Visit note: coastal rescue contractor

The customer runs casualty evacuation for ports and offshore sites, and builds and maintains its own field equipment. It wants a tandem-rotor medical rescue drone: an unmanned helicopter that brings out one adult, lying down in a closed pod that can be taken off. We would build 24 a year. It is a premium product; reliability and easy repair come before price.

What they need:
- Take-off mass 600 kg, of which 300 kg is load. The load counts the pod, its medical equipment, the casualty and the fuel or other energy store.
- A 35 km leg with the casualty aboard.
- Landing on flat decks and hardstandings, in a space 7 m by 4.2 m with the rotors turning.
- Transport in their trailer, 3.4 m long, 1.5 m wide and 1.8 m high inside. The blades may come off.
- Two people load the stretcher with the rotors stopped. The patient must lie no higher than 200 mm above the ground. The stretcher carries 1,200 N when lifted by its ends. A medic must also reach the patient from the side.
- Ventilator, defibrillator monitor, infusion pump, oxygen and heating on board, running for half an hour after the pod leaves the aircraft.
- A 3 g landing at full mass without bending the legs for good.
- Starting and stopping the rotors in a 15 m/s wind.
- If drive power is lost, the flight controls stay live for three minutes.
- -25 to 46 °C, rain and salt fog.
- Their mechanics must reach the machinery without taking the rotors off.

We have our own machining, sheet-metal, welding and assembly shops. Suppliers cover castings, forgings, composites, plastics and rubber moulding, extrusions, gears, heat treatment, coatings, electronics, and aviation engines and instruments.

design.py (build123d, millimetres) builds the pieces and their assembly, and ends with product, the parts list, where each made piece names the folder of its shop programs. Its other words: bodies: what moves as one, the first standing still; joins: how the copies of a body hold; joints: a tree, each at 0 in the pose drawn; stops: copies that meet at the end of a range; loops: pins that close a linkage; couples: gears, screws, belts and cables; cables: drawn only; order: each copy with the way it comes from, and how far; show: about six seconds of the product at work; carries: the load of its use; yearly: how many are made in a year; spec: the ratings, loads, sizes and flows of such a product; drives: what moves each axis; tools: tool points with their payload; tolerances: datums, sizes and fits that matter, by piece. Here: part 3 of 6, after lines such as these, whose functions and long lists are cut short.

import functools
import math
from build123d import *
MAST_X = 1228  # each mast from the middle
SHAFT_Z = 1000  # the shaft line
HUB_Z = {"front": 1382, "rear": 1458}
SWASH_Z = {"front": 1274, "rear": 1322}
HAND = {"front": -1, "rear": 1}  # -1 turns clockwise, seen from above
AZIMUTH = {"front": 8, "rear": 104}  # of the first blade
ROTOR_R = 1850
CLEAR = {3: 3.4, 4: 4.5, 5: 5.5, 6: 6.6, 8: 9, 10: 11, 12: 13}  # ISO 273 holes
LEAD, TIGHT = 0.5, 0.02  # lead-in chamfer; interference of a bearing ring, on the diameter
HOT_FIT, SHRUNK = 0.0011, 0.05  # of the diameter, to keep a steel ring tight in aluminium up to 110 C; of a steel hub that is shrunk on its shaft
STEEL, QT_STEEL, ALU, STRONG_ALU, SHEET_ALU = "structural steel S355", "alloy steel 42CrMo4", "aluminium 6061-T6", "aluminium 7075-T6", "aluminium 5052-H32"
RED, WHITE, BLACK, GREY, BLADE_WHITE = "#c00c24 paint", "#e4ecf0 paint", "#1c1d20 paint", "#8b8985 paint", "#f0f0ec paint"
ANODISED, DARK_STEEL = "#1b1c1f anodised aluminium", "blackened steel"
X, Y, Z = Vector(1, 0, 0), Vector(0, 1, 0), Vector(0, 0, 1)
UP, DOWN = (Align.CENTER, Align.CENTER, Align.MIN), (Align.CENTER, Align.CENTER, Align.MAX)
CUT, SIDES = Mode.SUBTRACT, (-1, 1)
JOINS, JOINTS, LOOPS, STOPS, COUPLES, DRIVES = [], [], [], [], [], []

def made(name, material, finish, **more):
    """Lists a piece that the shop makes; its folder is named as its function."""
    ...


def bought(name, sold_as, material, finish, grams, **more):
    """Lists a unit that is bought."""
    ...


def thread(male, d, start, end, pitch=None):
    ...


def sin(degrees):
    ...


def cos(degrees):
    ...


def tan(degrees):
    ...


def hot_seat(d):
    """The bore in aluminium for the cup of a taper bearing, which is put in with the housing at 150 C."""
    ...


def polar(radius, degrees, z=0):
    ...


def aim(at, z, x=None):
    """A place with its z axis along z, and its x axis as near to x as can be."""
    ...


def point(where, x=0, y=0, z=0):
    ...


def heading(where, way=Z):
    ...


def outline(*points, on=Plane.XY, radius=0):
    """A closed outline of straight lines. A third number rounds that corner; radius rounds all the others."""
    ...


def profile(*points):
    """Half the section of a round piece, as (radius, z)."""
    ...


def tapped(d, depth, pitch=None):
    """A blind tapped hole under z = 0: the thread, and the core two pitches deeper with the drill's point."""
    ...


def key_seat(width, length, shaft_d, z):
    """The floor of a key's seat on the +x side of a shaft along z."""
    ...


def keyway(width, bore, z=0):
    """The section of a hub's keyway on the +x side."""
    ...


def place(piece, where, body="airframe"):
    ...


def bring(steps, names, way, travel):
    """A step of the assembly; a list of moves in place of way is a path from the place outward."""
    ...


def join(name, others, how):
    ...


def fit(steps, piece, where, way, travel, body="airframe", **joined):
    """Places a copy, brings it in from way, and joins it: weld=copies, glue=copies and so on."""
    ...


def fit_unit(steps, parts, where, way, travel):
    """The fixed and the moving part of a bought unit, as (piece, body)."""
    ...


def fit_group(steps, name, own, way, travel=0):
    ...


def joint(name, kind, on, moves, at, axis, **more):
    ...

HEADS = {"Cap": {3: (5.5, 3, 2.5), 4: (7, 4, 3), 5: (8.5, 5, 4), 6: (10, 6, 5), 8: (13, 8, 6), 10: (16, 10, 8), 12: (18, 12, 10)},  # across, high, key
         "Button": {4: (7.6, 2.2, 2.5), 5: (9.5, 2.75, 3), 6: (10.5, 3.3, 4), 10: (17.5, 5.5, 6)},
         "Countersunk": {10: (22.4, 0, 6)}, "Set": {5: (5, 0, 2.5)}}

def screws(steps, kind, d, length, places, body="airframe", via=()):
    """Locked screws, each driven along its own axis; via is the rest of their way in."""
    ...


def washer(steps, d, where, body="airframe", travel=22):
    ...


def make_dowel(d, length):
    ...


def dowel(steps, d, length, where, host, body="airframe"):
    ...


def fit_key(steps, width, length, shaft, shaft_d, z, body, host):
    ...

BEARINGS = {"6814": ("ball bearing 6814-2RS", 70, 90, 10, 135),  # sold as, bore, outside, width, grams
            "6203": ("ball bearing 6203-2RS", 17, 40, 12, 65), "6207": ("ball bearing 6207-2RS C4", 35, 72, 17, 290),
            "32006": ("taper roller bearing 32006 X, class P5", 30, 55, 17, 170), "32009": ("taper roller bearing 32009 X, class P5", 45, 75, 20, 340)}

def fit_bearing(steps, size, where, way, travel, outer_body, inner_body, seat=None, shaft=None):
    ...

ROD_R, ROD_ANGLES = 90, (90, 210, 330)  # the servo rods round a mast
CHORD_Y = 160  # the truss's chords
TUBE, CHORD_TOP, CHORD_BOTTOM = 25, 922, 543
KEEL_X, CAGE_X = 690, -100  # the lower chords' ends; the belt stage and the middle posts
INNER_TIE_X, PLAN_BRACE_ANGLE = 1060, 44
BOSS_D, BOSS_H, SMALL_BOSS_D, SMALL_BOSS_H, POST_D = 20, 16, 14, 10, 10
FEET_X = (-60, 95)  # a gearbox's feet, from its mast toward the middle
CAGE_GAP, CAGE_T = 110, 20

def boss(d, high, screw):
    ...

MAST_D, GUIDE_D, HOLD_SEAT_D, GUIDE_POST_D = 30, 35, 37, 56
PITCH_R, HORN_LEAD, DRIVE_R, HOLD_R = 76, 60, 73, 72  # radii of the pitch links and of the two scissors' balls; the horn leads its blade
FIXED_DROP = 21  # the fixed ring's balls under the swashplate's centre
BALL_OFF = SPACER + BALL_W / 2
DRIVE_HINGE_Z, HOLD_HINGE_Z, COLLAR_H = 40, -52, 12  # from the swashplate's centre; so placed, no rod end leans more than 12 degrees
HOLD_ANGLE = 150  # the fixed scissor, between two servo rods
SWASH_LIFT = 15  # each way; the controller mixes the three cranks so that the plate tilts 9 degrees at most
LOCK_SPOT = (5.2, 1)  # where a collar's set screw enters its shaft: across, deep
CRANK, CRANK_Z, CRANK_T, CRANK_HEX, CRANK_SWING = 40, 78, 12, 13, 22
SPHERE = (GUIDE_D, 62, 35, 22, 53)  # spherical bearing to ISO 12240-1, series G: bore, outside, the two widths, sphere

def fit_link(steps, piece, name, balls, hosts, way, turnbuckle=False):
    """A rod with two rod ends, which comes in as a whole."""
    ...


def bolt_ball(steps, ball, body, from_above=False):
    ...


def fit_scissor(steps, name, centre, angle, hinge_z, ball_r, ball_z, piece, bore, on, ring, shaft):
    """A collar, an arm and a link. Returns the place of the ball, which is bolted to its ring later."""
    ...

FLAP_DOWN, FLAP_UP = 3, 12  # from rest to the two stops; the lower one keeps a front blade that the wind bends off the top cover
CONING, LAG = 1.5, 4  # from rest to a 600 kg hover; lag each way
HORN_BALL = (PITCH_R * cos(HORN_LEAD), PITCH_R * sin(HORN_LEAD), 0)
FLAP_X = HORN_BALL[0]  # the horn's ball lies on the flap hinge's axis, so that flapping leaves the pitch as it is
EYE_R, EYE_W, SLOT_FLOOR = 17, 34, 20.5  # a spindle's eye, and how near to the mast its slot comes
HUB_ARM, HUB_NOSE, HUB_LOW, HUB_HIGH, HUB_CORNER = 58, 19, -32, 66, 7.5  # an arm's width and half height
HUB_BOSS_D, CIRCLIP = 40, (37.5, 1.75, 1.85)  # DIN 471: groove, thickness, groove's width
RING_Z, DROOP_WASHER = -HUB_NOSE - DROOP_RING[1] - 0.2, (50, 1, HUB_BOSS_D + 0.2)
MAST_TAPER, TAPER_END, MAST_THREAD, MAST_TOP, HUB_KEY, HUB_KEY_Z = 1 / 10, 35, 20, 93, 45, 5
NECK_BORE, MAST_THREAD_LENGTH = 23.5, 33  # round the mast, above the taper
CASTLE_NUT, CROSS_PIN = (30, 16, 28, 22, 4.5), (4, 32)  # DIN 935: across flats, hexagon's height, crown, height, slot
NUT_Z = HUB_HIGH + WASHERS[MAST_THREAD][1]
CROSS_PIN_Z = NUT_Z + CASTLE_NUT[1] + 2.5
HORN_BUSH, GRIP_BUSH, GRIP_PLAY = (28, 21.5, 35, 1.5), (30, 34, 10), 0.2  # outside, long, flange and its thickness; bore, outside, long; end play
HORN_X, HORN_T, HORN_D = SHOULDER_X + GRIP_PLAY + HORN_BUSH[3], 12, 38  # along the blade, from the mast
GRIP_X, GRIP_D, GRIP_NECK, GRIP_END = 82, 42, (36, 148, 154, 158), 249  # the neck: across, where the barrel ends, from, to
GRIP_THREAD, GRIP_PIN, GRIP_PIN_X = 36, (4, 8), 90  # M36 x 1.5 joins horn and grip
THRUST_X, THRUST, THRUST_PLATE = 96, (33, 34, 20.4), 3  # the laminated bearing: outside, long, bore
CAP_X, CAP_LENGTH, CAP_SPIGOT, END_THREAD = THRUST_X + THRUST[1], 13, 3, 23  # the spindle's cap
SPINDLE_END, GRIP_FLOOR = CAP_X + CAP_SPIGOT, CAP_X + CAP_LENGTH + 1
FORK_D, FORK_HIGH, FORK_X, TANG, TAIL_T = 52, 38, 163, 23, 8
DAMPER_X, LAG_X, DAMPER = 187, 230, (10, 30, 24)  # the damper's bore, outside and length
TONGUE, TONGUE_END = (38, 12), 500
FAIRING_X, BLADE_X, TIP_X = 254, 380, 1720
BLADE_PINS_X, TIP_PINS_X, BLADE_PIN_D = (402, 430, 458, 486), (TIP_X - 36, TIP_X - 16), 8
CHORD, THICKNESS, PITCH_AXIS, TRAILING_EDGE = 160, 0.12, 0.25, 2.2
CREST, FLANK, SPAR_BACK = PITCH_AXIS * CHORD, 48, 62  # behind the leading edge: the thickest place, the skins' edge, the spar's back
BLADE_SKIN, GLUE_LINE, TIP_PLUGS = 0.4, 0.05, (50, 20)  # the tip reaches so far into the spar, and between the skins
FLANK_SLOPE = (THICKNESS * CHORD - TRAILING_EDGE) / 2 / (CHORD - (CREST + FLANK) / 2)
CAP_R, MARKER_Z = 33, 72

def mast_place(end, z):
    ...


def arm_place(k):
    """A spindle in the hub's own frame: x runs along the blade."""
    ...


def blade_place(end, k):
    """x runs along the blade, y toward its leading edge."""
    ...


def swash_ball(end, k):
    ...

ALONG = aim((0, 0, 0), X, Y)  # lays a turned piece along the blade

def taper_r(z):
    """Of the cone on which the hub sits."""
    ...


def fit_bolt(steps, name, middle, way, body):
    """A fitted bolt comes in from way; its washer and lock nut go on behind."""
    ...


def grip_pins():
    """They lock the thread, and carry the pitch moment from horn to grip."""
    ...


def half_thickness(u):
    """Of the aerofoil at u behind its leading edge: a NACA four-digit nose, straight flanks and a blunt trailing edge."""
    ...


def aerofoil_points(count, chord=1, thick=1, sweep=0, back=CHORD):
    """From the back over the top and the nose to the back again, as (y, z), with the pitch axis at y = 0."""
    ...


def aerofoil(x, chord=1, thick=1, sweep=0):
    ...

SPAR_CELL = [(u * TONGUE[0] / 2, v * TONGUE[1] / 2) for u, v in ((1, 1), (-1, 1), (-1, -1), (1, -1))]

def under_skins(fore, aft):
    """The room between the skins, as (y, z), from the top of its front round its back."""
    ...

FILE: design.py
@made("Blade spar", ALU, BLADE_WHITE)
def make_blade_spar():
    """Its solid nose brings the blade's centre of mass to the pitch axis."""
    nose = aerofoil_points(14, back=FLANK)
    with BuildPart() as spar:
        with BuildSketch(Plane.YZ.offset(BLADE_X)):
            with BuildLine():
                Spline(*nose)
                Polyline(nose[0], *under_skins(FLANK, SPAR_BACK), nose[-1])
            make_face()
            add(outline(*SPAR_CELL), mode=CUT)
        extrude(amount=TIP_X - BLADE_X, dir=X)
        with Locations(*[(x, 0) for x in BLADE_PINS_X + TIP_PINS_X]):
            Cylinder((BLADE_PIN_D - TIGHT) / 2, 30, mode=CUT)
    return spar.part


CORE_END, CORE_WEDGE = TIP_X - TIP_PLUGS[1] - 0.5, under_skins(SPAR_BACK + 2, CHORD - 2)
CORE_TOP = [(CREST - SPAR_BACK - GLUE_LINE, CORE_WEDGE[0][1] - 1.5), *CORE_WEDGE[:2], (CREST - CHORD, 0.5)]  # its eased edges take up spare adhesive
CORE_SECTION = CORE_TOP + [(y, -z) for y, z in CORE_TOP[::-1]]


@made("Blade core", "foam", "white plastic")  # rigid structural foam
def make_blade_core():
    with BuildPart() as core:
        extrude(outline(*CORE_SECTION, on=Plane.YZ.offset(BLADE_X)), CORE_END - BLADE_X, dir=X)
    return core.part


@made("Blade skin", SHEET_ALU, BLADE_WHITE)
def make_blade_skin():
    """z = 0 is its outer face, and y = 0 its front edge."""
    with BuildPart() as skin:
        Box(TIP_X - BLADE_X, CHORD - FLANK, BLADE_SKIN, align=(Align.CENTER, Align.MAX, Align.MAX))
    return skin.part


def skin_place(side):
    return aim(((BLADE_X + TIP_X) / 2, CREST - FLANK - GLUE_LINE, side * half_thickness(FLANK)), (0, -FLANK_SLOPE, side), X * side)

@bought("Blade pin", "ISO2338 8x18", "steel", "ground steel", 7)
def make_blade_pin():
    return make_dowel(BLADE_PIN_D, 18)


@made("Root fairing", "PA12", BLADE_WHITE)
def make_root_fairing():
    start = FAIRING_X + 22
    with BuildPart() as fairing:
        loft([aerofoil(start, 0.52, 1.3, -7), aerofoil((start + BLADE_X) / 2, 0.78, 1.12, -3), aerofoil(BLADE_X)])
        extrude(outline(*SPAR_CELL, on=Plane.YZ), BLADE_X + 1, dir=X, mode=CUT)
    return fairing.part


@made("Blade tip", "PA12", BLADE_WHITE)
def make_blade_tip():
    """Its mass lies behind the spar, so the plug that is bonded between the skins takes most of its pull."""
    length = ROTOR_R - TIP_X
    with BuildPart() as tip:
        loft([aerofoil(TIP_X), aerofoil(TIP_X + 0.4 * length, 0.9, 0.88, 9), aerofoil(TIP_X + 0.75 * length, 0.64, 0.64, 34), aerofoil(ROTOR_R - 3, 0.32, 0.42, 70)])
        with Locations((TIP_X, 0)):
            Box(TIP_PLUGS[0], TONGUE[0] - 0.6, TONGUE[1] - 0.6, align=(Align.MAX, Align.CENTER, Align.CENTER))
        extrude(outline(*[(y, z - math.copysign(0.1, z)) for y, z in under_skins(SPAR_BACK + 0.5, CHORD - 10)], on=Plane.YZ.offset(TIP_X)), TIP_PLUGS[1], dir=-X)
        with Locations(*[(x, 0) for x in TIP_PINS_X]):
            Cylinder(BLADE_PIN_D / 2 + 0.15, 30, mode=CUT)
    return tip.part


def fit_head(steps, end):
    rotor, hub_at, own = f"{end} rotor", mast_place(end, HUB_Z[end]) * Rot(0, 0, AZIMUTH[end]), []
    shaft, hub = f"{end.title()} mast-1", fit(own, "Rotor hub", hub_at, Z, 10, rotor)
    ring = fit(own, "Droop ring", hub_at * Pos(0, 0, RING_Z), -Z, 20, rotor)
    fit(own, "Droop washer", hub_at * Pos(0, 0, RING_Z - DROOP_WASHER[1]), -Z, 10, rotor)
    fit(own, "Hub circlip", hub_at * Pos(0, 0, RING_Z - DROOP_WASHER[1] - CIRCLIP[1]), -Z, 10, rotor, snap=hub)
    for k in range(3):
        body, arm, unit, name = f"{end} spindle {k + 1}", hub_at * arm_place(k), [], f"{end} blade {k + 1} flap"
        hinge, ahead = point(arm, FLAP_X), heading(arm, Y) * HAND[end]
        spindle = fit(unit, "Blade spindle", arm * ALONG, Z, 10, body)
        for side in SIDES:
            fit(unit, "Flap bush", aim(hinge + ahead * side * EYE_W / 2, ahead * side), ahead * side, 20, body, press=spindle)
        fit_group(own, body, unit, heading(arm, X), 40)
        fit_bolt(own, "Flap bolt", hinge, -ahead, rotor)
        joint(name, "hinge", rotor, body, hinge, -heading(arm, Y), range=[-FLAP_DOWN, FLAP_UP], holds_by=[ring, spindle])
        STOPS.extend({"joint": name, "at": at, "between": [spindle, hub]} for at in (-FLAP_DOWN, FLAP_UP))
    for k in range(3):
        inner, body, lying = f"{end} spindle {k + 1}", f"{end} grip {k + 1}", blade_place(end, k) * ALONG
        at, out = (lambda x: lying * Pos(0, 0, x)), heading(lying)
        horn, barrel = [], []
        sleeve, grip = fit(horn, "Pitch horn", lying, out, 10, body), fit(barrel, "Blade grip", lying, out, 10, body)
        fit(horn, "Horn bush", at(HORN_X) * Rot(180, 0, 0), -out, 25, body, press=sleeve)
        fit(barrel, "Grip bush", at(GRIP_FLOOR - GRIP_BUSH[2]), -out, 60, body, press=grip)
        fit_group(own, f"{end} horn {k + 1}", horn, out, 80)
        bring(own, [place("Thrust plate", at(THRUST_X), body), place("Thrust stack", at(THRUST_X + THRUST_PLATE), inner)], out, 30)
        fit(own, "Spindle cap", at(CAP_X), out, 10, inner)
        screws(own, "Cap", 12, 30, [at(CAP_X + CAP_LENGTH)], inner)
        fit_group(own, body, barrel, out, 70)
        for where in grip_pins():
            dowel(own, *GRIP_PIN, lying * where, [grip, sleeve], body)
        joint(f"{end} blade {k + 1} pitch", "hinge", inner, body, point(lying, 0, 0, GRIP_X), out * HAND[end])
    fit_key(steps, 8, HUB_KEY, hub_at * Rot(0, 0, 180), 2 * taper_r(HUB_KEY_Z), HUB_KEY_Z, rotor, shaft)
    fit_group(steps, f"{end} head", own, Z, 120)
    washer(steps, MAST_THREAD, hub_at * Pos(0, 0, HUB_HIGH), rotor, 45)
    fit(steps, "Mast nut", hub_at * Pos(0, 0, NUT_Z), Z, 40, rotor)
    dowel(steps, *CROSS_PIN, hub_at * aim((0, -CROSS_PIN[1] / 2, CROSS_PIN_Z), Y), shaft, rotor)
    cap_at = hub_at * Rot(0, 0, -AZIMUTH[end] if end == "front" else 0)
    fit(steps, "Hub cap", cap_at, Z, 45, rotor)
    if end == "front":
        fit(steps, "Track marker", cap_at * aim((CAP_R, 0, MARKER_Z), X), X, 15, rotor)
    for k in range(3):
        body, low = f"{end} grip {k + 1}", swash_ball(end, k)
        balls = [aim(low, low - point(mast_place(end, SWASH_Z[end]))), blade_place(end, k) * aim(HORN_BALL, -X)]
        fit_link(steps, f"{end.title()} pitch link", f"{end} pitch link {k + 1}", balls, [f"{end} turning ring", body], heading(blade_place(end, k), Y), True)
        bolt_ball(steps, balls[0], f"{end} turning ring")
        bolt_ball(steps, balls[1], body, True)
    for k in range(3):
        body, grip, blade, own = f"{end} blade {k + 1}", f"{end} grip {k + 1}", blade_place(end, k), []
        out, up = heading(blade, X), heading(blade) * HAND[end]
        root = fit(own, "Blade root", blade, out, 10, body)
        fit(own, "Root fairing", blade, out, 240, body, glue=root)
        spar = fit(own, "Blade spar", blade, out, 130, body, glue=root)
        core = fit(own, "Blade core", blade, -heading(blade, Y), 20, body, glue=spar)
        tip = fit(own, "Blade tip", blade, out, 60, body, glue=spar)
        for x in BLADE_PINS_X + TIP_PINS_X:
            fit(own, "Blade pin", blade * Pos(x, 0, -9), heading(blade), 25, body, press=[root, spar] if x < TONGUE_END else spar)
        for side in SIDES:
            fit(own, "Blade skin", blade * skin_place(side), heading(blade) * side, 15, body, glue=[spar, core, tip])
            fit(own, "Lag bush", blade * aim((LAG_X, 0, side * TANG / 2), Z * side), heading(blade) * side, 15, body, press=root)
        damper = fit(own, "Lag damper", blade * Pos(DAMPER_X, 0, -DAMPER[2] / 2), up, 25, body, press=root)
        fit_group(steps, body, own, out, 90)
        fit_bolt(steps, "Lag bolt", point(blade, LAG_X), up, grip)
        pair = [damper, fit_bolt(steps, "Damper bolt", point(blade, DAMPER_X), up, grip)]
        joint(f"{body} lag", "hinge", grip, body, point(blade, LAG_X), -heading(blade), range=[-LAG, LAG], holds_by=pair)


def fit_swashplate(steps, end):
    centre = mast_place(end, SWASH_Z[end]) * Rot(0, 0, 180 * (end == "rear"))
    turned = mast_place(end, SWASH_Z[end]) * Rot(0, 0, AZIMUTH[end] + HAND[end] * HORN_LEAD)
    slider, fixed, turning, rotor = [f"{end} {name}" for name in ("swash ball", "fixed ring", "turning ring", "rotor")]
    joint(f"{end} swashplate lift", "slide", "airframe", slider, centre.position, Z)
    joint(f"{end} swashplate", "ball", slider, fixed, centre.position, Z)
    joint(turning, "hinge", fixed, turning, centre.position, Z)
    held = fit_scissor(steps, f"{end} fixed scissor", centre, HOLD_ANGLE, HOLD_HINGE_Z, HOLD_R, -FIXED_DROP, "Hold collar", HOLD_SEAT_D, "airframe", fixed, f"{end.title()} swash guide-1")
    own, upper = [], []
    ring = fit(own, "Fixed swash ring", centre, Z, 10, fixed)
    join(fit_unit(own, [("Swash ball seat", fixed), ("Swash ball", slider)], centre, Z, 30)[0], ring, "press")
    outer = fit(upper, "Turning swash ring", turned, Z, 10, turning)
    fit_bearing(upper, "6814", centre * Pos(0, 0, -8), -Z, 25, turning, fixed, outer, ring)
    fit(upper, "Swash retainer", turned, -Z, 15, turning)
    fit_group(own, turning, upper, Z, 35)
    fit(own, "Swash nut", centre, Z, 15, fixed)
    fit_group(steps, f"{end} swashplate", own, Z, 270)
    bolt_ball(steps, held, fixed)
    for angle in ROD_ANGLES:
        bolt_ball(steps, centre * aim(polar(ROD_R, angle, -FIXED_DROP), polar(1, angle)), fixed)
    bolt_ball(steps, fit_scissor(steps, f"{end} drive scissor", turned, 180, DRIVE_HINGE_Z, DRIVE_R, 0, "Drive collar", MAST_D, rotor, turning, f"{end.title()} mast-1"), turning)


# ---------------------------------------------------------------- rotor gearboxes. The origin is where the mast meets the shaft line; the input points to +x
MODULE, PINION_TEETH, CROWN_TEETH, FACE_WIDTH, SHIFT, BACKLASH = 5, 15, 45, 35, 0.3, 0.4
CONE_DISTANCE = MODULE * math.hypot(PINION_TEETH, CROWN_TEETH) / 2
FLANGE_Z, FLANGE_T, FLANGE_R, REGISTER_R, COVER_BOLTS_R, COVER_BOLTS = CHORD_TOP + BOSS_H - SHAFT_Z, 12, 142, 119, 134, 8
NECK_Z, NECK_R, NECK_BOLTS_R = 100, 50, 38
PAD_X, PAD_R, CARTRIDGE_D, CARTRIDGE_BOLTS = 138, 61, 92, 75
LOWER_CUP_Z, UPPER_CUP_Z, MAST_SEAT_D, MAST_SHOULDER_D, GEAR_HUB_TOP = -90, 82, 45, 52, -20
WEB_Z, WEB_T, CROWN_BORE, CROWN_BOLTS_R = -48, 10, 76, 53
PINION_X, PINION_CUPS_X, INPUT_D = (77, 116), (133, 160), 30
FLANGE_HUB_D, FLANGE_HUB, FLANGE_DISC, COUPLING_D, COUPLING_BOLTS_R, COUPLING_T = 45, 34, 14, 118, 44, 16
INPUT_X = PINION_CUPS_X[1] + BEARINGS["32006"][3]  # where the drive flange begins
PLUGS_X, PLUG_Z = (78, 108), 63  # breather and speed pickup, on the input's boss
WALL_PORTS = {"Hose fitting": (20, NECK_R, 87.5, 10, 1, 17), "Sight glass": (180, REGISTER_R + 5.5, -34, 16, 1.5, 22)}  # angle, radius, z, thread, pitch, spot face
JET_D, PORT_DEEP, SUMP_PORT = 3.5, 8, Vector(0, -96)  # the cooled oil falls through the upper bearing onto the crown gear, and is drawn off through the cover
BRACKET_THICK, SERVO_SIZE, SERVO_FACE, SERVO_BOLTS = 8, (50, 80, 110), 22, (30, 80)
SERVO_SIDES = (-1, 1, -1)  # the way that each servo lies from its rod
CASTING_DRAFT, SPOT_FACE, GATE_FLAT = 1.5, (22, 1.5), 140
FOOT_BLEND = 18  # the radius with which each foot runs into the flange
MAST_DRAIN_W = 8
SHIM = 0.5  # under the lower cup and the cartridge; chosen on assembly for preload and backlash
MAST_STOUT_D, MAST_BLEND, GUIDE_BORE, GUIDE_SPIGOT = 42, 24, 32, 3  # the guide is centred in the bore of the mast's seal
SEALS = {"Mast seal": (MAST_STOUT_D, GUIDE_POST_D, 7), "Input seal": (FLANGE_HUB_D, 62, 8)}


def bevel_tooth(teeth, mate, shift):
    """One straight bevel tooth on the +x side of a wheel about z, whose cones meet at the origin."""
    angle = math.atan2(teeth, mate)
    radius = MODULE * teeth / 2 / math.cos(angle)  # of the spur wheel on the back cone
    base, involute = radius * cos(20), lambda a: math.tan(a) - a

    def flank(high, side):
        r = radius + high
        turn = (MODULE * (math.pi / 2 + 2 * shift * tan(20)) - BACKLASH / 2) / (2 * radius) + involute(math.radians(20)) - involute(math.acos(min(base / r, 1)))
        return r * math.cos(turn) - radius, side * r * math.sin(turn)
    root, tip = max(base - radius, MODULE * (shift - 1.25)), MODULE * (shift + 0.95)
    sections, along = [], Vector(math.sin(angle), 0, math.cos(angle))
    for share in (1, 1 - FACE_WIDTH / CONE_DISTANCE):
        corners = [[(u * share, v * share) for u, v in (flank(root + (tip - root) * f, side) for f in (0, 0.45, 1))] for side in SIDES]
        sunk = [((MODULE * (shift - 1.25) - 1.5) * share, row[0][1]) for row in corners]
        with BuildSketch(Plane(along * CONE_DISTANCE * share, x_dir=Y.cross(along), z_dir=along)) as section:
            with BuildLine():
                for row in corners:
                    ThreePointArc(*row)
                Line(corners[0][2], corners[1][2])
                Polyline(corners[0][0], *sunk, corners[1][0])
            make_face()
        sections.append(section.sketch)
    with BuildPart() as tooth:
        loft(sections, ruled=True)
    return tooth.part


def root_cone(teeth, mate, shift):
    """The toe and the heel of the root cone, as (radius, distance from the apex)."""
    angle, deep = math.atan2(teeth, mate), MODULE * (1.25 - shift)
    heel = (CONE_DISTANCE * math.sin(angle) - deep * math.cos(angle), CONE_DISTANCE * math.cos(angle) + deep * math.sin(angle))
    return [(heel[0] * share, heel[1] * share) for share in (0.99 - FACE_WIDTH / CONE_DISTANCE, 1.01)]


@bought("Crown gear", "bevel gear, module 5, 45 teeth, carburised 60 HRC, ground", "case-hardening steel 16MnCr5", "ground steel", 3400)
def make_crown_gear():
    toe, heel = root_cone(CROWN_TEETH, PINION_TEETH, -SHIFT)
    with BuildPart() as gear:
        revolve(profile((CROWN_BORE / 2, -WEB_Z - WEB_T), (toe[0] - 3, -WEB_Z - WEB_T), toe, heel, (heel[0] - 4, 55), (88, 55), (78, -WEB_Z), (CROWN_BORE / 2, -WEB_Z)), Axis.Z)
        with PolarLocations(0, CROWN_TEETH):
            add(bevel_tooth(CROWN_TEETH, PINION_TEETH, -SHIFT))
        with PolarLocations(CROWN_BOLTS_R, 6):
            Cylinder(CLEAR[8] / 2, 120, mode=CUT)
    return gear.part


@bought("Bevel pinion", "bevel pinion, module 5, 15 teeth, carburised 60 HRC, ground, bore 30 with keyway", "case-hardening steel 16MnCr5", "ground steel", 750)
def make_bevel_pinion():
    toe, heel = root_cone(PINION_TEETH, CROWN_TEETH, SHIFT)
    with BuildPart() as pinion:
        revolve(profile((0, PINION_X[0]), (20, PINION_X[0]), toe, heel, (28, PINION_X[1]), (0, PINION_X[1])), Axis.Z)
        with PolarLocations(0, PINION_TEETH, 180 / PINION_TEETH - 180):
            add(bevel_tooth(PINION_TEETH, CROWN_TEETH, SHIFT))
        Cylinder(INPUT_D / 2, 300, mode=CUT)
        extrude(keyway(8, INPUT_D), 150, mode=CUT)
    return pinion.part


def cover_bolts():
    return [polar(COVER_BOLTS_R, (k + 0.5) * 360 / COVER_BOLTS) for k in range(COVER_BOLTS) if 0 < k < COVER_BOLTS - 1]


def inside_corners(part):
    """The edges at which two faces meet in a hollow."""
    found = []
    for edge in part.edges():
        at = edge.position_at(0.5)
        normals = [face.normal_at(at) for face in part.faces() if any(edge.is_same(other) for other in face.edges())]
        if len(normals) == 2 and normals[0].dot(normals[1]) < 0.99 and part.is_inside(at + (normals[0] - normals[1]).normalized() * 0.3):
            found.append(edge)
    return found


def housing_outside(stock=0):
    """The casting's outside; stock lies on the faces that are machined."""
    low, slope = FLANGE_Z - stock, tan(CASTING_DRAFT)
    with BuildPart() as body:
        revolve(profile((0, low), (REGISTER_R + 7, low), (REGISTER_R + 6, -18, 12), (NECK_R + 2, 62, 20), (NECK_R + 1, NECK_Z + stock), (0, NECK_Z + stock)), Axis.Z)
        with BuildSketch(Plane.XY.offset(low)) as flange:
            Circle(FLANGE_R)
            for x in FEET_X:
                with Locations((x, 0)):
                    SlotCenterToCenter(2 * CHORD_Y, 36, rotation=90)
            fillet([v for v in flange.vertices() if abs(math.hypot(v.X, v.Y) - FLANGE_R) < 0.01 and abs(v.Y) > 1], FOOT_BLEND)
        extrude(amount=FLANGE_T + SPOT_FACE[1] + stock, taper=CASTING_DRAFT)
        with BuildSketch(Plane.YZ.offset(30)):
            with BuildLine():
                side = (PAD_R * cos(CASTING_DRAFT), PAD_R * sin(CASTING_DRAFT))
                foot = (side[0] + (side[1] - low) * slope, low)
                Polyline(side, foot, (-foot[0], low), (-side[0], side[1]))
                ThreePointArc((-side[0], side[1]), (0, PAD_R), side)
            make_face()
        extrude(amount=PAD_X + 12 - 30)
        extrude(outline((PAD_X + stock + (PAD_R - low) * slope * (stock > 0), low), (PAD_X + stock, PAD_R + 1), (PAD_X + 30, PAD_R + 1), (PAD_X + 30, low), on=Plane.XZ), 70, both=True, mode=CUT)
        with BuildSketch(Plane.XY.offset(50)):
            with Locations((sum(PLUGS_X) / 2, 0)):
                SlotCenterToCenter(PLUGS_X[1] - PLUGS_X[0], 30)
        extrude(amount=PLUG_Z + stock - 50, taper=CASTING_DRAFT)
        fillet(inside_corners(body.part), 3)
    return body.part


def housing_room(stock=0):
    """The room that the core leaves; stock lies in the bores."""
    wide, cup, low = REGISTER_R - 1.5, hot_seat(BEARINGS["32009"][2]) / 2 - stock, FLANGE_Z - stock
    with BuildPart() as room:
        revolve(profile((0, low), (wide, low), (wide, -20.5, 8), (44, 58, 10), (cup, 63 + 0.8 * stock), (cup, UPPER_CUP_Z - stock, 1.5 * stock), (19, UPPER_CUP_Z - stock), (19, NECK_Z + stock), (0, NECK_Z + stock)), Axis.Z)
        r, bore = CARTRIDGE_D / 2 + 3, CARTRIDGE_D / 2 - stock
        revolve(outline((62, 0), (62, r, 3), (PAD_X - 22, r, 2.5), (PAD_X - 22, bore), (PAD_X + stock + 4, bore), (PAD_X + stock + 4, 0)), Axis.X)
    return room.part


def cartridge_bolts():
    return [(u * CARTRIDGE_BOLTS / 2, v * CARTRIDGE_BOLTS / 2) for u in SIDES for v in SIDES]


def wall_port(name):
    angle, radius, z = WALL_PORTS[name][:3]
    return aim(polar(radius, angle, z), polar(1, angle))


SEAL_Z, MAST_PASSAGE = NECK_Z - GUIDE_SPIGOT - SEALS["Mast seal"][2], MAST_STOUT_D + 4


def mast_drain():
    """A channel through the guide's spigot and across the housing's neck: rain that runs down the mast leaves level with the back of the seal."""
    with BuildPart() as channel:
        with Locations((0, 0, NECK_Z)):
            Box(NECK_R + 5, MAST_DRAIN_W, GUIDE_SPIGOT, align=(Align.MAX, Align.CENTER, Align.MAX))
    return channel.part


@made("Gearbox housing", "aluminium A356", "#4b4e52 paint")
def make_gearbox_housing():
    seal = SEALS["Mast seal"]
    with BuildPart() as housing:
        add(housing_outside())
        add(housing_room(), mode=CUT)
        split(bisect_by=Plane.YZ.offset(-GATE_FLAT))
        revolve(profile((0, FLANGE_Z), (REGISTER_R + 2 * tan(30), FLANGE_Z), (REGISTER_R, FLANGE_Z + 2), (REGISTER_R, FLANGE_Z + 10), (0, FLANGE_Z + 10)), Axis.Z, mode=CUT)
        revolve(profile((0, UPPER_CUP_Z), (32, UPPER_CUP_Z), (32, UPPER_CUP_Z + 3), (MAST_PASSAGE / 2, UPPER_CUP_Z + 3), (MAST_PASSAGE / 2, SEAL_Z), (seal[1] / 2, SEAL_Z), (seal[1] / 2, NECK_Z), (0, NECK_Z)), Axis.Z, mode=CUT)
        add(mast_drain(), mode=CUT)
        with Locations(*[(x, side * CHORD_Y, FLANGE_Z) for x in FEET_X for side in SIDES]):
            Cylinder(CLEAR[10] / 2, FLANGE_T, align=UP, mode=CUT)
            with Locations((0, 0, FLANGE_T)):
                Cylinder(SPOT_FACE[0] / 2, SPOT_FACE[1], align=UP, mode=CUT)
        with Locations(*[at + Z * FLANGE_Z for at in cover_bolts()]):
            Cylinder(3, FLANGE_T + SPOT_FACE[1], align=UP, mode=CUT)
        with Locations((0, 0, NECK_Z)), PolarLocations(NECK_BOLTS_R, 4, 45):
            add(tapped(6, 12), mode=CUT)
        with Locations(*[aim((PAD_X, y, z), X) for y, z in cartridge_bolts()]):
            add(tapped(6, 12), mode=CUT)
        with Locations(aim((PAD_X, 0, 0), X)):
            Cone(CARTRIDGE_D / 2, CARTRIDGE_D / 2 + 1.5 * tan(30), 1.5, align=DOWN, mode=CUT)  # leads the O-ring in
        with Locations(*[(x, 0, PLUG_Z) for x in PLUGS_X]):
            Cylinder(6, 20, align=DOWN, mode=CUT)
        for name, (*_, spot) in WALL_PORTS.items():
            with Locations(wall_port(name)):
                Cylinder(spot / 2, 4, align=UP, mode=CUT)
        with Locations(wall_port("Hose fitting")):
            add(tapped(10, PORT_DEEP, 1), mode=CUT)
            Cylinder(JET_D / 2, NECK_R, align=DOWN, mode=CUT)
        with Locations(wall_port("Sight glass")):
            Cylinder(8, 12, align=DOWN, mode=CUT)
    return housing.part


COVER_DEEP, RING_GROOVE = 8, (2.3, 4.15)  # the O-ring's groove: deep, wide


@made("Gearbox cover", ALU, "aluminium")
def make_gearbox_cover():
    r, z, cup = REGISTER_R - 0.03, FLANGE_Z, hot_seat(BEARINGS["32009"][2]) / 2
    with BuildPart() as cover:
        revolve(profile((6, LOWER_CUP_Z - 13), (cup + 6, LOWER_CUP_Z - 13), (cup + 8, z - 17), (80, z - COVER_DEEP), (FLANGE_R - 1, z - COVER_DEEP), (FLANGE_R - 1, z), (r, z), (r, z + 2.5),
                        (r - RING_GROOVE[0], z + 2.5), (r - RING_GROOVE[0], z + 2.5 + RING_GROOVE[1]), (r, z + 2.5 + RING_GROOVE[1]), (r, z + 8), (r - 1, z + 9), (113, z + 9), (113, z),
                        (86, z), (cup + 1, z - 10), (cup, z - 11), (cup, LOWER_CUP_Z - SHIM), (32, LOWER_CUP_Z - SHIM), (32, LOWER_CUP_Z - 3), (6, LOWER_CUP_Z - 3)), Axis.Z)
        with Locations(*[at + Z * z for at in cover_bolts()]):
            Cylinder(CLEAR[6] / 2, COVER_DEEP, align=DOWN, mode=CUT)
        with Locations(SUMP_PORT + Z * z):
            Cylinder(5, COVER_DEEP, align=DOWN, mode=CUT)
    return cover.part


@bought("Cover O-ring", "ORING 233x3", "rubber FKM", "black rubber", 9)
def make_cover_o_ring():
    with BuildPart() as ring:
        Torus(REGISTER_R - 1, 1.5)
    return ring.part


@bought("Mast shim", "shim ring DIN 988 60 x 75 x 0.5", "steel", "bright steel", 6)
def make_mast_shim():
    return boss(74.8, SHIM, 60)


def lock_spot(end, on_mast):
    """The angle and the height of the spot for a scissor collar's set screw, on the mast or on the guide."""
    angle, z = (HAND[end] * HORN_LEAD + 270, DRIVE_HINGE_Z) if on_mast else (HOLD_ANGLE + 90, HOLD_HINGE_Z)
    return angle, SWASH_Z[end] - SHAFT_Z + z


def spot_floor(d, angle, z):
    return aim(polar(d / 2 - LOCK_SPOT[1], angle, z), polar(1, angle))


def guide_step(end):
    """Where a swash guide's post ends."""
    return SWASH_Z[end] - SHAFT_Z + HOLD_HINGE_Z - COLLAR_H / 2


def mast(end):
    """Stout inside the guide's post: at the guide's mouth it gives 0.07 for each degree of disc tilt, and has 1 of room."""
    hub, r, seat, shoulder, t = HUB_Z[end] - SHAFT_Z, MAST_D / 2, (MAST_SEAT_D + TIGHT) / 2, MAST_SHOULDER_D / 2, MAST_THREAD / 2
    cone, top, tip, waist = UPPER_CUP_Z - BEARINGS["32009"][3], hub + MAST_TOP, hub + TAPER_END, guide_step(end) - 12
    with BuildPart() as shaft:
        revolve(profile((0, LOWER_CUP_Z), (seat - 1, LOWER_CUP_Z), (seat, LOWER_CUP_Z + 1), (seat, GEAR_HUB_TOP), (shoulder, GEAR_HUB_TOP), (shoulder, cone), (seat, cone, 1), (seat, UPPER_CUP_Z - 1),
                        (MAST_STOUT_D / 2, UPPER_CUP_Z + 4), (MAST_STOUT_D / 2, waist - MAST_BLEND), (r, waist, 20), (r, hub + HUB_LOW), (taper_r(TAPER_END), tip),
                        (t, tip + 5, 4), (t, top - 1.1), (t - 1.1, top), (0, top)), Axis.Z)
        extrude(Rot(0, 0, 180) * key_seat(8, HUB_KEY, 2 * taper_r(HUB_KEY_Z), hub + HUB_KEY_Z), 10, mode=CUT)
        with Locations(aim((0, 0, hub + CROSS_PIN_Z), Y)):
            Cylinder((CROSS_PIN[0] - TIGHT) / 2, MAST_D, mode=CUT)
        extrude(key_seat(14, MAST_KEY, MAST_SEAT_D, MAST_KEY_Z), 10, mode=CUT)
        with Locations(spot_floor(MAST_D, *lock_spot(end, True))):
            Cylinder(LOCK_SPOT[0] / 2, 3, align=UP, mode=CUT)
    return shaft.part


MAST_KEY, MAST_KEY_Z, INPUT_KEY = 45, -45, 32


def mast_thread(end):
    hub = HUB_Z[end] - SHAFT_Z
    return [thread(True, MAST_THREAD, (0, 0, hub + MAST_TOP), (0, 0, hub + MAST_TOP - MAST_THREAD_LENGTH), 1.5)]


@made("Front mast", QT_STEEL, DARK_STEEL, threads=mast_thread("front"))
def make_front_mast():
    return mast("front")


@made("Rear mast", QT_STEEL, DARK_STEEL, threads=mast_thread("rear"))
def make_rear_mast():
    return mast("rear")


@made("Gear hub", QT_STEEL, DARK_STEEL)
def make_gear_hub():
    """Shrunk on, it holds 1,400 N m without its key, which phases it."""
    low, bore = LOWER_CUP_Z + BEARINGS["32009"][3], (MAST_SEAT_D + TIGHT - SHRUNK) / 2
    with BuildPart() as hub:
        revolve(profile((bore, low), (29, low), (32, low + 3), (32, WEB_Z - 11), (64, WEB_Z - 11), (64, WEB_Z), (CROWN_BORE / 2 - 0.02, WEB_Z), (CROWN_BORE / 2 - 0.02, WEB_Z + 8),
                        (32, WEB_Z + 14), (32, GEAR_HUB_TOP), (bore + 1, GEAR_HUB_TOP), (bore, GEAR_HUB_TOP - 1)), Axis.Z)
        extrude(keyway(14, MAST_SEAT_D, low), GEAR_HUB_TOP - low, mode=CUT)
        with PolarLocations(CROWN_BOLTS_R, 6):
            Cylinder(4, 200, mode=CUT)
    return hub.part


FLANGE_SEAT = 39  # a shaft's length inside a drive flange


def keyed_end(shaft, at, way):
    """Cuts the key's seat and the tapped hole at a shaft's end, which lies at z = at and points along way."""
    with BuildPart() as cut:
        add(shaft)
        extrude(key_seat(8, INPUT_KEY, INPUT_D, at - way * (INPUT_KEY / 2 + 3)), 10, mode=CUT)
        with Locations(aim((0, 0, at), Z * way)):
            add(tapped(10, 20), mode=CUT)
    return cut.part


PINION_KEY_Z = sum(PINION_X) / 2


@made("Pinion shaft", QT_STEEL, DARK_STEEL)
def make_pinion_shaft():
    r, end = (INPUT_D + TIGHT) / 2, INPUT_X + FLANGE_SEAT
    with BuildPart() as shaft:
        revolve(profile((0, PINION_X[0] - 6), (18, PINION_X[0] - 6), (19, PINION_X[0] - 5), (19, PINION_X[0]), (r, PINION_X[0]), (r, end - 1), (r - 1, end), (0, end)), Axis.Z)
        extrude(key_seat(8, INPUT_KEY, INPUT_D, PINION_KEY_Z), 10, mode=CUT)
    return keyed_end(shaft.part, end, 1)


CONE_RECESS = 0.1 * BEARINGS["32006"][3]  # of a cone's face behind its cup's back


@made("Pinion spacer", QT_STEEL, DARK_STEEL)
def make_pinion_spacer():
    """Its ground length sets the preload of the pinion's bearings."""
    return boss(38, PINION_CUPS_X[1] - PINION_CUPS_X[0] + 2 * CONE_RECESS, INPUT_D + 0.2)


CARTRIDGE_FLANGE, CARTRIDGE_END, CARTRIDGE_RING_X, CARTRIDGE_NOSE_R = 10, INPUT_X + 12, 127, 43
OIL_WAY_D, OIL_WAYS = 7, {"feed": (0, 33.5, 32, 143, 149), "return": (145, 37, 35.5, 174, 179)}  # the hole's angle from the top and its radius; the groove that it meets: radius, from, to


@made("Input cartridge", ALU, "aluminium")
def make_input_cartridge():
    """Oil that the pinion throws runs in between the bearings, which pump it outward; from behind the outer one it runs back to the sump, clear of the mesh."""
    r, cup, seal, (inner, outer) = CARTRIDGE_D / 2 - 0.02, hot_seat(BEARINGS["32006"][2]) / 2, SEALS["Input seal"], PINION_CUPS_X
    start, face = inner - 13, PAD_X + CARTRIDGE_FLANGE
    groove = [(r - RING_GROOVE[0] * u, CARTRIDGE_RING_X + RING_GROOVE[1] * v) for u, v in ((0, 0), (1, 0), (1, 1), (0, 1))]
    with BuildPart() as cartridge:
        revolve(profile((cup + LEAD, start), (r - 1, start), (r, start + 1), *groove, (r, PAD_X + SHIM), (PAD_R - 1, PAD_X + SHIM), (PAD_R - 1, face), (CARTRIDGE_NOSE_R, face, 2), (CARTRIDGE_NOSE_R, CARTRIDGE_END),
                        (seal[1] / 2, CARTRIDGE_END), (seal[1] / 2, CARTRIDGE_END - seal[2]), (cup, CARTRIDGE_END - seal[2]), (cup, outer), (24, outer), (24, inner), (cup, inner), (cup, start + LEAD)), Axis.Z)
        with Locations(*[(u, v, PAD_X) for u, v in cartridge_bolts()]):
            Cylinder(CLEAR[6] / 2, CARTRIDGE_FLANGE, align=UP, mode=CUT)
        for angle, radius, groove_r, near, far in OIL_WAYS.values():
            with Locations((0, 0, near)):
                Cylinder(groove_r, far - near, align=UP, mode=CUT)
            with Locations(polar(radius, angle, start)):
                Cylinder(OIL_WAY_D / 2, far - start, align=UP, mode=CUT)
            with Locations(polar(radius, angle, far)):
                Cone(OIL_WAY_D / 2, 0, 0.3 * OIL_WAY_D, align=UP, mode=CUT)  # the drill's point
    return cartridge.part


@made("Cartridge shim", "stainless steel 304", "stainless steel")
def make_cartridge_shim():
    with BuildPart() as shim:
        with BuildSketch():
            Circle(PAD_R - 1)
            Circle(CARTRIDGE_D / 2 + 0.3, mode=CUT)
            with Locations(*cartridge_bolts()):
                Circle(CLEAR[6] / 2, mode=CUT)
        extrude(amount=SHIM)
    return shim.part


@bought("Cartridge O-ring", "ORING 87x3", "rubber FKM", "black rubber", 3.6)
def make_cartridge_o_ring():
    with BuildPart() as ring:
        Torus(CARTRIDGE_D / 2 - 1, 1.5)
    return ring.part


def lip_seal(name):
    bore, outside, width = SEALS[name]
    a, b = bore / 2, outside / 2
    with BuildPart() as seal:
        revolve(profile((b, 0), (b, width), (a + 1, width), (a, 2), (a + 1.5, 0.5), (a + 3, 2), (a + 3, width - 2), (b - 2, width - 2), (b - 2, 0)), Axis.Z)
    return seal.part


@bought("Mast seal", "rotary shaft seal 42 x 56 x 7, type A, FKM", "rubber FKM", "black rubber", 16)
def make_mast_seal():
    return lip_seal("Mast seal")


@bought("Input seal", "rotary shaft seal 45 x 62 x 8, type A, FKM", "rubber FKM", "black rubber", 25)
def make_input_seal():
    return lip_seal("Input seal")


def plug(d, thread_length, flats, high, top_d=0, top=0):
    """A hexagon on a stud, which points down from z = 0; a round body may stand on it."""
    with BuildPart() as part:
        Cylinder(d / 2, thread_length, align=DOWN)
        with BuildSketch():
            RegularPolygon(flats / 2, 6, major_radius=False)
        extrude(amount=high)
        if top:
            revolve(profile((0, high), (top_d / 2, high), (top_d / 2, high + top, min(top, top_d) / 3), (0, high + top)), Axis.Z)
    return part.part


@bought("Drain plug", "magnetic drain plug M12 with sealing ring", "steel", "zinc steel", 22, threads=[thread(True, 12, (0, 0, 0), (0, 0, -9))])
def make_drain_plug():
    return plug(12, 9, 17, 6)


@bought("Breather", "oil filler and breather plug M12", "brass", "brass", 24, threads=[thread(True, 12, (0, 0, 0), (0, 0, -10))])
def make_breather():
    return plug(12, 10, 17, 6, 16, 10)


@bought("Speed pickup", "Hall-effect gear tooth speed sensor M12, 5 V", "stainless steel 303", "stainless steel", 35, threads=[thread(True, 12, (0, 0, 0), (0, 0, -18))])
def make_speed_pickup():
    return plug(12, 18, 17, 5, 12, 14)


HOSE_TAIL = 26  # a fitting's height


@bought("Hose fitting", "hose tail for 8 bore, M10x1 with sealing ring", "steel", "zinc steel", 18, threads=[thread(True, 10, (0, 0, 0), (0, 0, 0.5 - PORT_DEEP), 1)])
def make_hose_fitting():
    with BuildPart() as fitting:
        add(plug(10, PORT_DEEP - 0.5, 14, 6, 9, HOSE_TAIL - 6))
        Cylinder(3, 2 * HOSE_TAIL, mode=CUT)
    return fitting.part


@bought("Sight glass", "oil level sight glass M16x1.5", "brass", "brass", 16, threads=[thread(True, 16, (0, 0, 0), (0, 0, -7), 1.5)])
def make_sight_glass():
    return plug(16, 7, 18, 6, 12, 1.5)


OIL_UNIT, OIL_UNIT_BOLTS, OIL_UNIT_LUG = (110, 230, 130), 264, 3
OIL_PORTS = (aim((-OIL_UNIT[0] / 2, SUMP_PORT.Y, -55), -X), aim((34, 85, 0), Z))  # suction, delivery
OIL_UNIT_PLACE = Pos(MAST_X - INNER_TIE_X, 0, CHORD_TOP - TUBE - SMALL_BOSS_H - SHAFT_Z)  # under the truss's tie

@bought("Oil unit", "gearbox oil cooling unit: pump 4 l/min, filter, cooler 40 W/K with fan, filling valve, temperature and pressure sender, 28 V 120 W, CAN", "aluminium", "#2a2c30 paint", 2900)
def make_oil_unit():
    """It hangs under z = 0. The 1.3 kW that a gearbox loses in hover keep its oil 33 K over the air. Its fan is drawn as one with it"""
    deep, wide, high = OIL_UNIT
    with BuildPart() as unit:
        Box(*OIL_UNIT, align=DOWN)
        fillet(unit.edges().filter_by(Axis.X).group_by(Axis.Z)[0], 10)
        with BuildSketch():
            SlotCenterToCenter(OIL_UNIT_BOLTS, 22, rotation=90)
            with GridLocations(0, OIL_UNIT_BOLTS, 1, 2):
                Circle(CLEAR[6] / 2, mode=CUT)
        extrude(amount=-OIL_UNIT_LUG)
        with Locations((0, 15, -high / 2)), GridLocations(0, 14, 1, 11):
            Box(deep, 7, high - 30, mode=CUT)
        with Locations(*OIL_PORTS):
            Cylinder(4.5, 20, align=UP)
    return unit.part


def swash_guide(end):
    """A post on the gearbox, and on it the tube that the swashplate slides on."""
    base, low, step, top = NECK_Z + BRACKET_THICK, NECK_Z - GUIDE_SPIGOT, guide_step(end), SWASH_Z[end] - SHAFT_Z + SWASH_LIFT + SPHERE[2] / 2 + LEAD
    post, seat, r = GUIDE_POST_D / 2, HOLD_SEAT_D / 2, GUIDE_D / 2 - 0.02
    with BuildPart() as guide:
        revolve(profile((24, low), (post - LEAD, low), (post - 0.02, low + LEAD), (post - 0.02, base), (46, base), (46, base + 7), (post, base + 7, 2), (post, step - 4), (post - 4, step), (seat, step),
                        (seat, step + COLLAR_H), (r, step + COLLAR_H + 1), (r, top - LEAD), (r - LEAD, top), (GUIDE_BORE / 2, top), (GUIDE_BORE / 2, step - 8), (24, step - 8)), Axis.Z)
        with Locations((0, 0, base)), PolarLocations(NECK_BOLTS_R, 4, 45):
            Cylinder(CLEAR[6] / 2, 7, align=UP, mode=CUT)
        add(mast_drain(), mode=CUT)
        with Locations(spot_floor(HOLD_SEAT_D, *lock_spot(end, False))):
            Cylinder(LOCK_SPOT[0] / 2, 3, align=UP, mode=CUT)
    return guide.part


@made("Front swash guide", STRONG_ALU, ANODISED)
def make_front_swash_guide():
    return swash_guide("front")


@made("Rear swash guide", STRONG_ALU, ANODISED)
def make_rear_swash_guide():
    return swash_guide("rear")


def servo_place(k):
    """The middle of the shaft at a servo's face: z runs along it, toward the crank, and y up."""
    angle, side = ROD_ANGLES[k], SERVO_SIDES[k]
    away = polar(side, angle + 90)
    return aim(polar(ROD_R + CRANK, angle, CRANK_Z) + away * SERVO_FACE, -away, Z.cross(-away))


def servo_bolts():
    return [(u * SERVO_BOLTS[0] / 2, NECK_Z - CRANK_Z, v * SERVO_BOLTS[1] / 2 - SERVO_SIZE[2] / 2) for u in SIDES for v in SIDES]


SERVO = "sealed brushless servo actuator 28 V 160 W with absolute encoder and end stops, 40 N m, peak 70, 150 deg/s"


@bought("Servo", SERVO, "aluminium", ANODISED, 1250, threads=[thread(False, 5, at, (at[0], at[1] - 10, at[2])) for at in servo_bolts()])
def make_servo():
    w, h, length, top = *SERVO_SIZE, NECK_Z - CRANK_Z
    with BuildPart() as case:
        extrude(outline((-w / 2, top, 3), (-w / 2, top - h, 16), (w / 2, top - h, 16), (w / 2, top, 3)), -length)
        Cylinder(10.03, 20, align=DOWN, mode=CUT)
        with Locations((0, top - h + 22, -length)):
            Cylinder(8, 10, align=DOWN)  # socket
        with Locations(*[aim(at, Y) for at in servo_bolts()]):
            Cylinder(2.5, 10, align=DOWN, mode=CUT)
    return case.part


CRANK_SEAT = SERVO_FACE - BALL_OFF - CRANK_T  # from the servo's face


@bought("Servo output", SERVO, "steel", "ground steel", 90, threads=[thread(False, 6, (0, 0, CRANK_SEAT + CRANK_T - 0.5), (0, 0, 0))])
def make_servo_output():
    with BuildPart() as shaft:
        with Locations((0, 0, CRANK_SEAT)):
            Cylinder(10, CRANK_SEAT + 20, align=DOWN)
        with BuildSketch(Plane.XY.offset(CRANK_SEAT)):
            RegularPolygon(CRANK_HEX / 2 - 0.04, 6, major_radius=False)
        extrude(amount=CRANK_T - 0.5)
        Cylinder(3, 20, align=UP, mode=CUT)
    return shaft.part


@made("Servo crank", STRONG_ALU, ANODISED)
def make_servo_crank():
    with BuildPart() as crank:
        with BuildSketch():
            with BuildLine():
                lean = math.degrees(math.asin(6 / CRANK))
                a, b = polar(13, 90 - lean), X * CRANK + polar(7, 90 - lean)
                Line(a, b)
                ThreePointArc(b, (CRANK + 7, 0), (b.X, -b.Y))
                Line((b.X, -b.Y), (a.X, -a.Y))
                ThreePointArc((a.X, -a.Y), (-13, 0), a)
            make_face()
            RegularPolygon(CRANK_HEX / 2, 6, major_radius=False, mode=CUT)
            with Locations((CRANK, 0)):
                Circle(3, mode=CUT)
        extrude(amount=CRANK_T)
    return crank.part


@bought("Crank washer", "large washer ISO 7093 M6, 6.4 x 18 x 1.6", "steel", "zinc steel", 2.8)
def make_crank_washer():
    return boss(18, 1.6, 6.4)


@made("Servo bracket", STRONG_ALU, ANODISED)
def make_servo_bracket():
    with BuildPart() as bracket:
        with BuildSketch() as plate:
            Circle(60)
            for k in range(3):
                corner = lambda u, v: (lambda p: (p.X, p.Y))(point(servo_place(k), u, 0, v))
                inward = math.copysign(1, heading(servo_place(k), X).dot(-polar(1, ROD_ANGLES[k])))
                add(outline((*corner(-24 * inward, -4), 6), (*corner(-24 * inward, -106), 6), (*corner(24 * inward, -106), 6), corner(125 * inward, -10), corner(100 * inward, 6), corner(60 * inward, -4)))
            Circle(GUIDE_POST_D / 2, mode=CUT)
            with PolarLocations(NECK_BOLTS_R, 4, 45):
                Circle(CLEAR[6] / 2, mode=CUT)
            with Locations(*[(p.X, p.Y) for k in range(3) for at in servo_bolts() for p in [point(servo_place(k), *at)]]):
                Circle(CLEAR[5] / 2 + 0.25, mode=CUT)
        extrude(amount=BRACKET_THICK)
    return bracket.part


# ---------------------------------------------------------------- shaft line
DRIVE_TUBE_D, DRIVE_TUBE_WALL, TUBE_FLANGE = 45, 2.5, 24
FLANGE_LENGTH = FLANGE_HUB + FLANGE_DISC
SHOULDER_D, COUPLING_SCREW, SHOULDER_SEAT, PACK_SPIGOT, HEAD_HOLE = 12, 16, 2.5, (14, 5), 20  # a screw's shoulder, its length and its seat in a drive flange; a disc pack's spigot in a tube flange
PHASE_PIN, PHASE_AT = (6, 36), polar(53, 135)  # a shaft goes in one way only, so that the rotors can't be coupled out of step
SEAL_TRACK = 20
CAGE_REACH = CAGE_GAP / 2 + BEARINGS["6207"][3]  # from the belt's middle to each drive flange
SHAFT_ENDS = {"front": (INPUT_X + FLANGE_LENGTH - MAST_X, CAGE_X - CAGE_REACH - FLANGE_LENGTH), "rear": (CAGE_X + CAGE_REACH + FLANGE_LENGTH, MAST_X - INPUT_X - FLANGE_LENGTH)}


@made("Drive flange", QT_STEEL, DARK_STEEL)
def make_drive_flange():
    """Shrunk on, it holds 750 N m without its key, which phases it. The seal's track is induction hardened and plunge ground."""
    bore, r = (INPUT_D + TIGHT - SHRUNK) / 2, FLANGE_HUB_D / 2
    with BuildPart() as flange:
        revolve(profile((bore + LEAD, 0), (r - 1, 0), (r, 2), (r, FLANGE_HUB, 2), (COUPLING_D / 2, FLANGE_HUB), (COUPLING_D / 2, FLANGE_LENGTH), (19.5, FLANGE_LENGTH),
                        (19.5, FLANGE_SEAT + 1), (bore, FLANGE_SEAT + 1), (bore, LEAD)), Axis.Z)
        extrude(keyway(8, INPUT_D), FLANGE_LENGTH, mode=CUT)
        with Locations((0, 0, FLANGE_LENGTH)):
            with PolarLocations(COUPLING_BOLTS_R, 2):
                Cylinder(5, FLANGE_DISC, align=DOWN, mode=CUT)
                Cylinder(SHOULDER_D / 2, SHOULDER_SEAT, align=DOWN, mode=CUT)
            with Locations(PHASE_AT):
                Cylinder((PHASE_PIN[0] - TIGHT) / 2, FLANGE_DISC, align=DOWN, mode=CUT)
    return flange.part


END_WASHER = 7.5


@made("Shaft washer", STEEL, "zinc steel")
def make_shaft_washer():
    """Covers the keyway; at a gearbox it is bedded in sealant, so that no oil creeps along the key."""
    sink = HEADS["Countersunk"][10][0] / 2
    with BuildPart() as washer:
        revolve(profile((5.5, 0), (19, 0), (19, END_WASHER), (sink, END_WASHER), (5.5, END_WASHER - sink + 5.5)), Axis.Z)
    return washer.part


@made("Tube flange", STEEL, BLACK)
def make_tube_flange():
    """Reamed after welding; the shaft is then balanced to G6.3."""
    r, inside = DRIVE_TUBE_D / 2, DRIVE_TUBE_D / 2 - DRIVE_TUBE_WALL - 0.15
    with BuildPart() as flange:
        revolve(profile((16, 0), (COUPLING_D / 2, 0), (COUPLING_D / 2, 8), (r, 8, 3), (r, TUBE_FLANGE), (inside, TUBE_FLANGE), (inside, TUBE_FLANGE + 11), (inside - 1, TUBE_FLANGE + 12), (16, TUBE_FLANGE + 12)), Axis.Z)
        for d, start in ((HEAD_HOLE, 0), (PACK_SPIGOT[0], 90)):
            with PolarLocations(COUPLING_BOLTS_R, 2, start):
                Cylinder(d / 2, 8, align=UP, mode=CUT)
        with BuildSketch():
            SlotCenterPoint(PHASE_AT - X * 10, PHASE_AT, PHASE_PIN[0] + 2)
        extrude(amount=8, mode=CUT)
    return flange.part


def drive_tube_length(end):
    """The second flange is welded on at the length measured in the aircraft; the disc packs take the last millimetre."""
    return SHAFT_ENDS[end][1] - SHAFT_ENDS[end][0] - 2 * (COUPLING_T + TUBE_FLANGE)


@made("Front drive tube", STEEL, BLACK)
def make_front_drive_tube():
    return boss(DRIVE_TUBE_D, drive_tube_length("front"), DRIVE_TUBE_D - 2 * DRIVE_TUBE_WALL)


@made("Rear drive tube", STEEL, BLACK)
def make_rear_drive_tube():
    return boss(DRIVE_TUBE_D, drive_tube_length("rear"), DRIVE_TUBE_D - 2 * DRIVE_TUBE_WALL)


@bought("Disc coupling", "flexible disc pack with centring bushes, 4 x M10 on 88, 400 N m, 1 deg, 1 mm lengthwise", "stainless steel 304", "stainless steel", 210,
        threads=[thread(False, 10, polar(COUPLING_BOLTS_R, a, COUPLING_T), polar(COUPLING_BOLTS_R, a, 2)) for a in (90, 270)])
def make_disc_coupling():
    with BuildPart() as pack:
        with BuildSketch(Plane.XY.offset(COUPLING_T / 2)):
            RectangleRounded(COUPLING_BOLTS_R * math.sqrt(2) + 22, COUPLING_BOLTS_R * math.sqrt(2) + 22, 11, rotation=45)
            Circle(22, mode=CUT)
        extrude(amount=1.5, both=True)
        with Locations((0, 0, COUPLING_T)), PolarLocations(COUPLING_BOLTS_R, 2, 90):
            Cylinder(PACK_SPIGOT[0] / 2 - 0.01, PACK_SPIGOT[1], align=UP)
        for start, low, hole in ((0, 0, SHOULDER_D), (90, 2, 10)):
            with Locations((0, 0, low)), PolarLocations(COUPLING_BOLTS_R, 2, start):
                Cylinder(10, COUPLING_T - 2, align=UP)
                Cylinder(hole / 2, 2 * COUPLING_T, align=UP, mode=CUT)
    return pack.part


def shoulder_screw(long):
    r = SHOULDER_D / 2 - 0.015
    with BuildPart() as screw:
        revolve(profile((0, 9), (8, 9), (9, 8), (9, 0), (r, 0), (r, -long), (5, -long), (5, -long - 15), (4, -long - 16), (0, -long - 16)), Axis.Z)
        with BuildSketch(Plane.XY.offset(9)):
            RegularPolygon(3, 6, major_radius=False)
        extrude(amount=-5, mode=CUT)
    return screw.part


@bought("Coupling screw", "shoulder screw 12 x 16, M10, ISO 7379, 12.9, thread lock", "steel", DARK_STEEL, 38, threads=[thread(True, 10, (0, 0, -COUPLING_SCREW), (0, 0, -COUPLING_SCREW - 16))])
def make_coupling_screw():
    return shoulder_screw(COUPLING_SCREW)


def fit_drive_flange(steps, where, body, shaft):
    """where: the start of the flange's hub, with z toward the shaft's end and x through its key."""
    out = heading(where)
    fit_key(steps, 8, INPUT_KEY, where, INPUT_D, FLANGE_SEAT - INPUT_KEY / 2 - 3, body, shaft)
    flange = fit(steps, "Drive flange", where, out, 45, body, press=shaft)
    dowel(steps, *PHASE_PIN, where * Pos(PHASE_AT) * Pos(0, 0, FLANGE_HUB + 1), flange, body)
    fit(steps, "Shaft washer", where * Pos(0, 0, FLANGE_SEAT + 1), out, 12, body)
    screws(steps, "Countersunk", 10, 25, [where * Pos(0, 0, FLANGE_SEAT + 1 + END_WASHER)], body)


def fit_connecting_shaft(steps, end):
    own, faces = [], [aim((x, 0, SHAFT_Z), X * way, Z) for x, way in zip(SHAFT_ENDS[end], (1, -1))]
    tube = fit(own, f"{end.title()} drive tube", faces[0] * Pos(0, 0, COUPLING_T + TUBE_FLANGE), Z, 10, "shaft line")
    for face in faces:
        fit(own, "Tube flange", face * Pos(0, 0, COUPLING_T), -heading(face), 20, "shaft line", weld=tube)
    for face in faces:
        fit(own, "Disc coupling", face, -heading(face), 20, "shaft line")
        screws(own, "Cap", 10, 20, [face * Pos(polar(COUPLING_BOLTS_R, a, COUPLING_T + 8)) for a in (90, 270)], "shaft line")
    fit_group(steps, f"{end} connecting shaft", own, Z, 150)
    for face in faces:
        bring(steps, [place("Coupling screw", face * Pos(polar(COUPLING_BOLTS_R, a, COUPLING_T - 2)), "shaft line") for a in (0, 180)], [heading(face) * 45, Y * 90, Z * 300], 0)
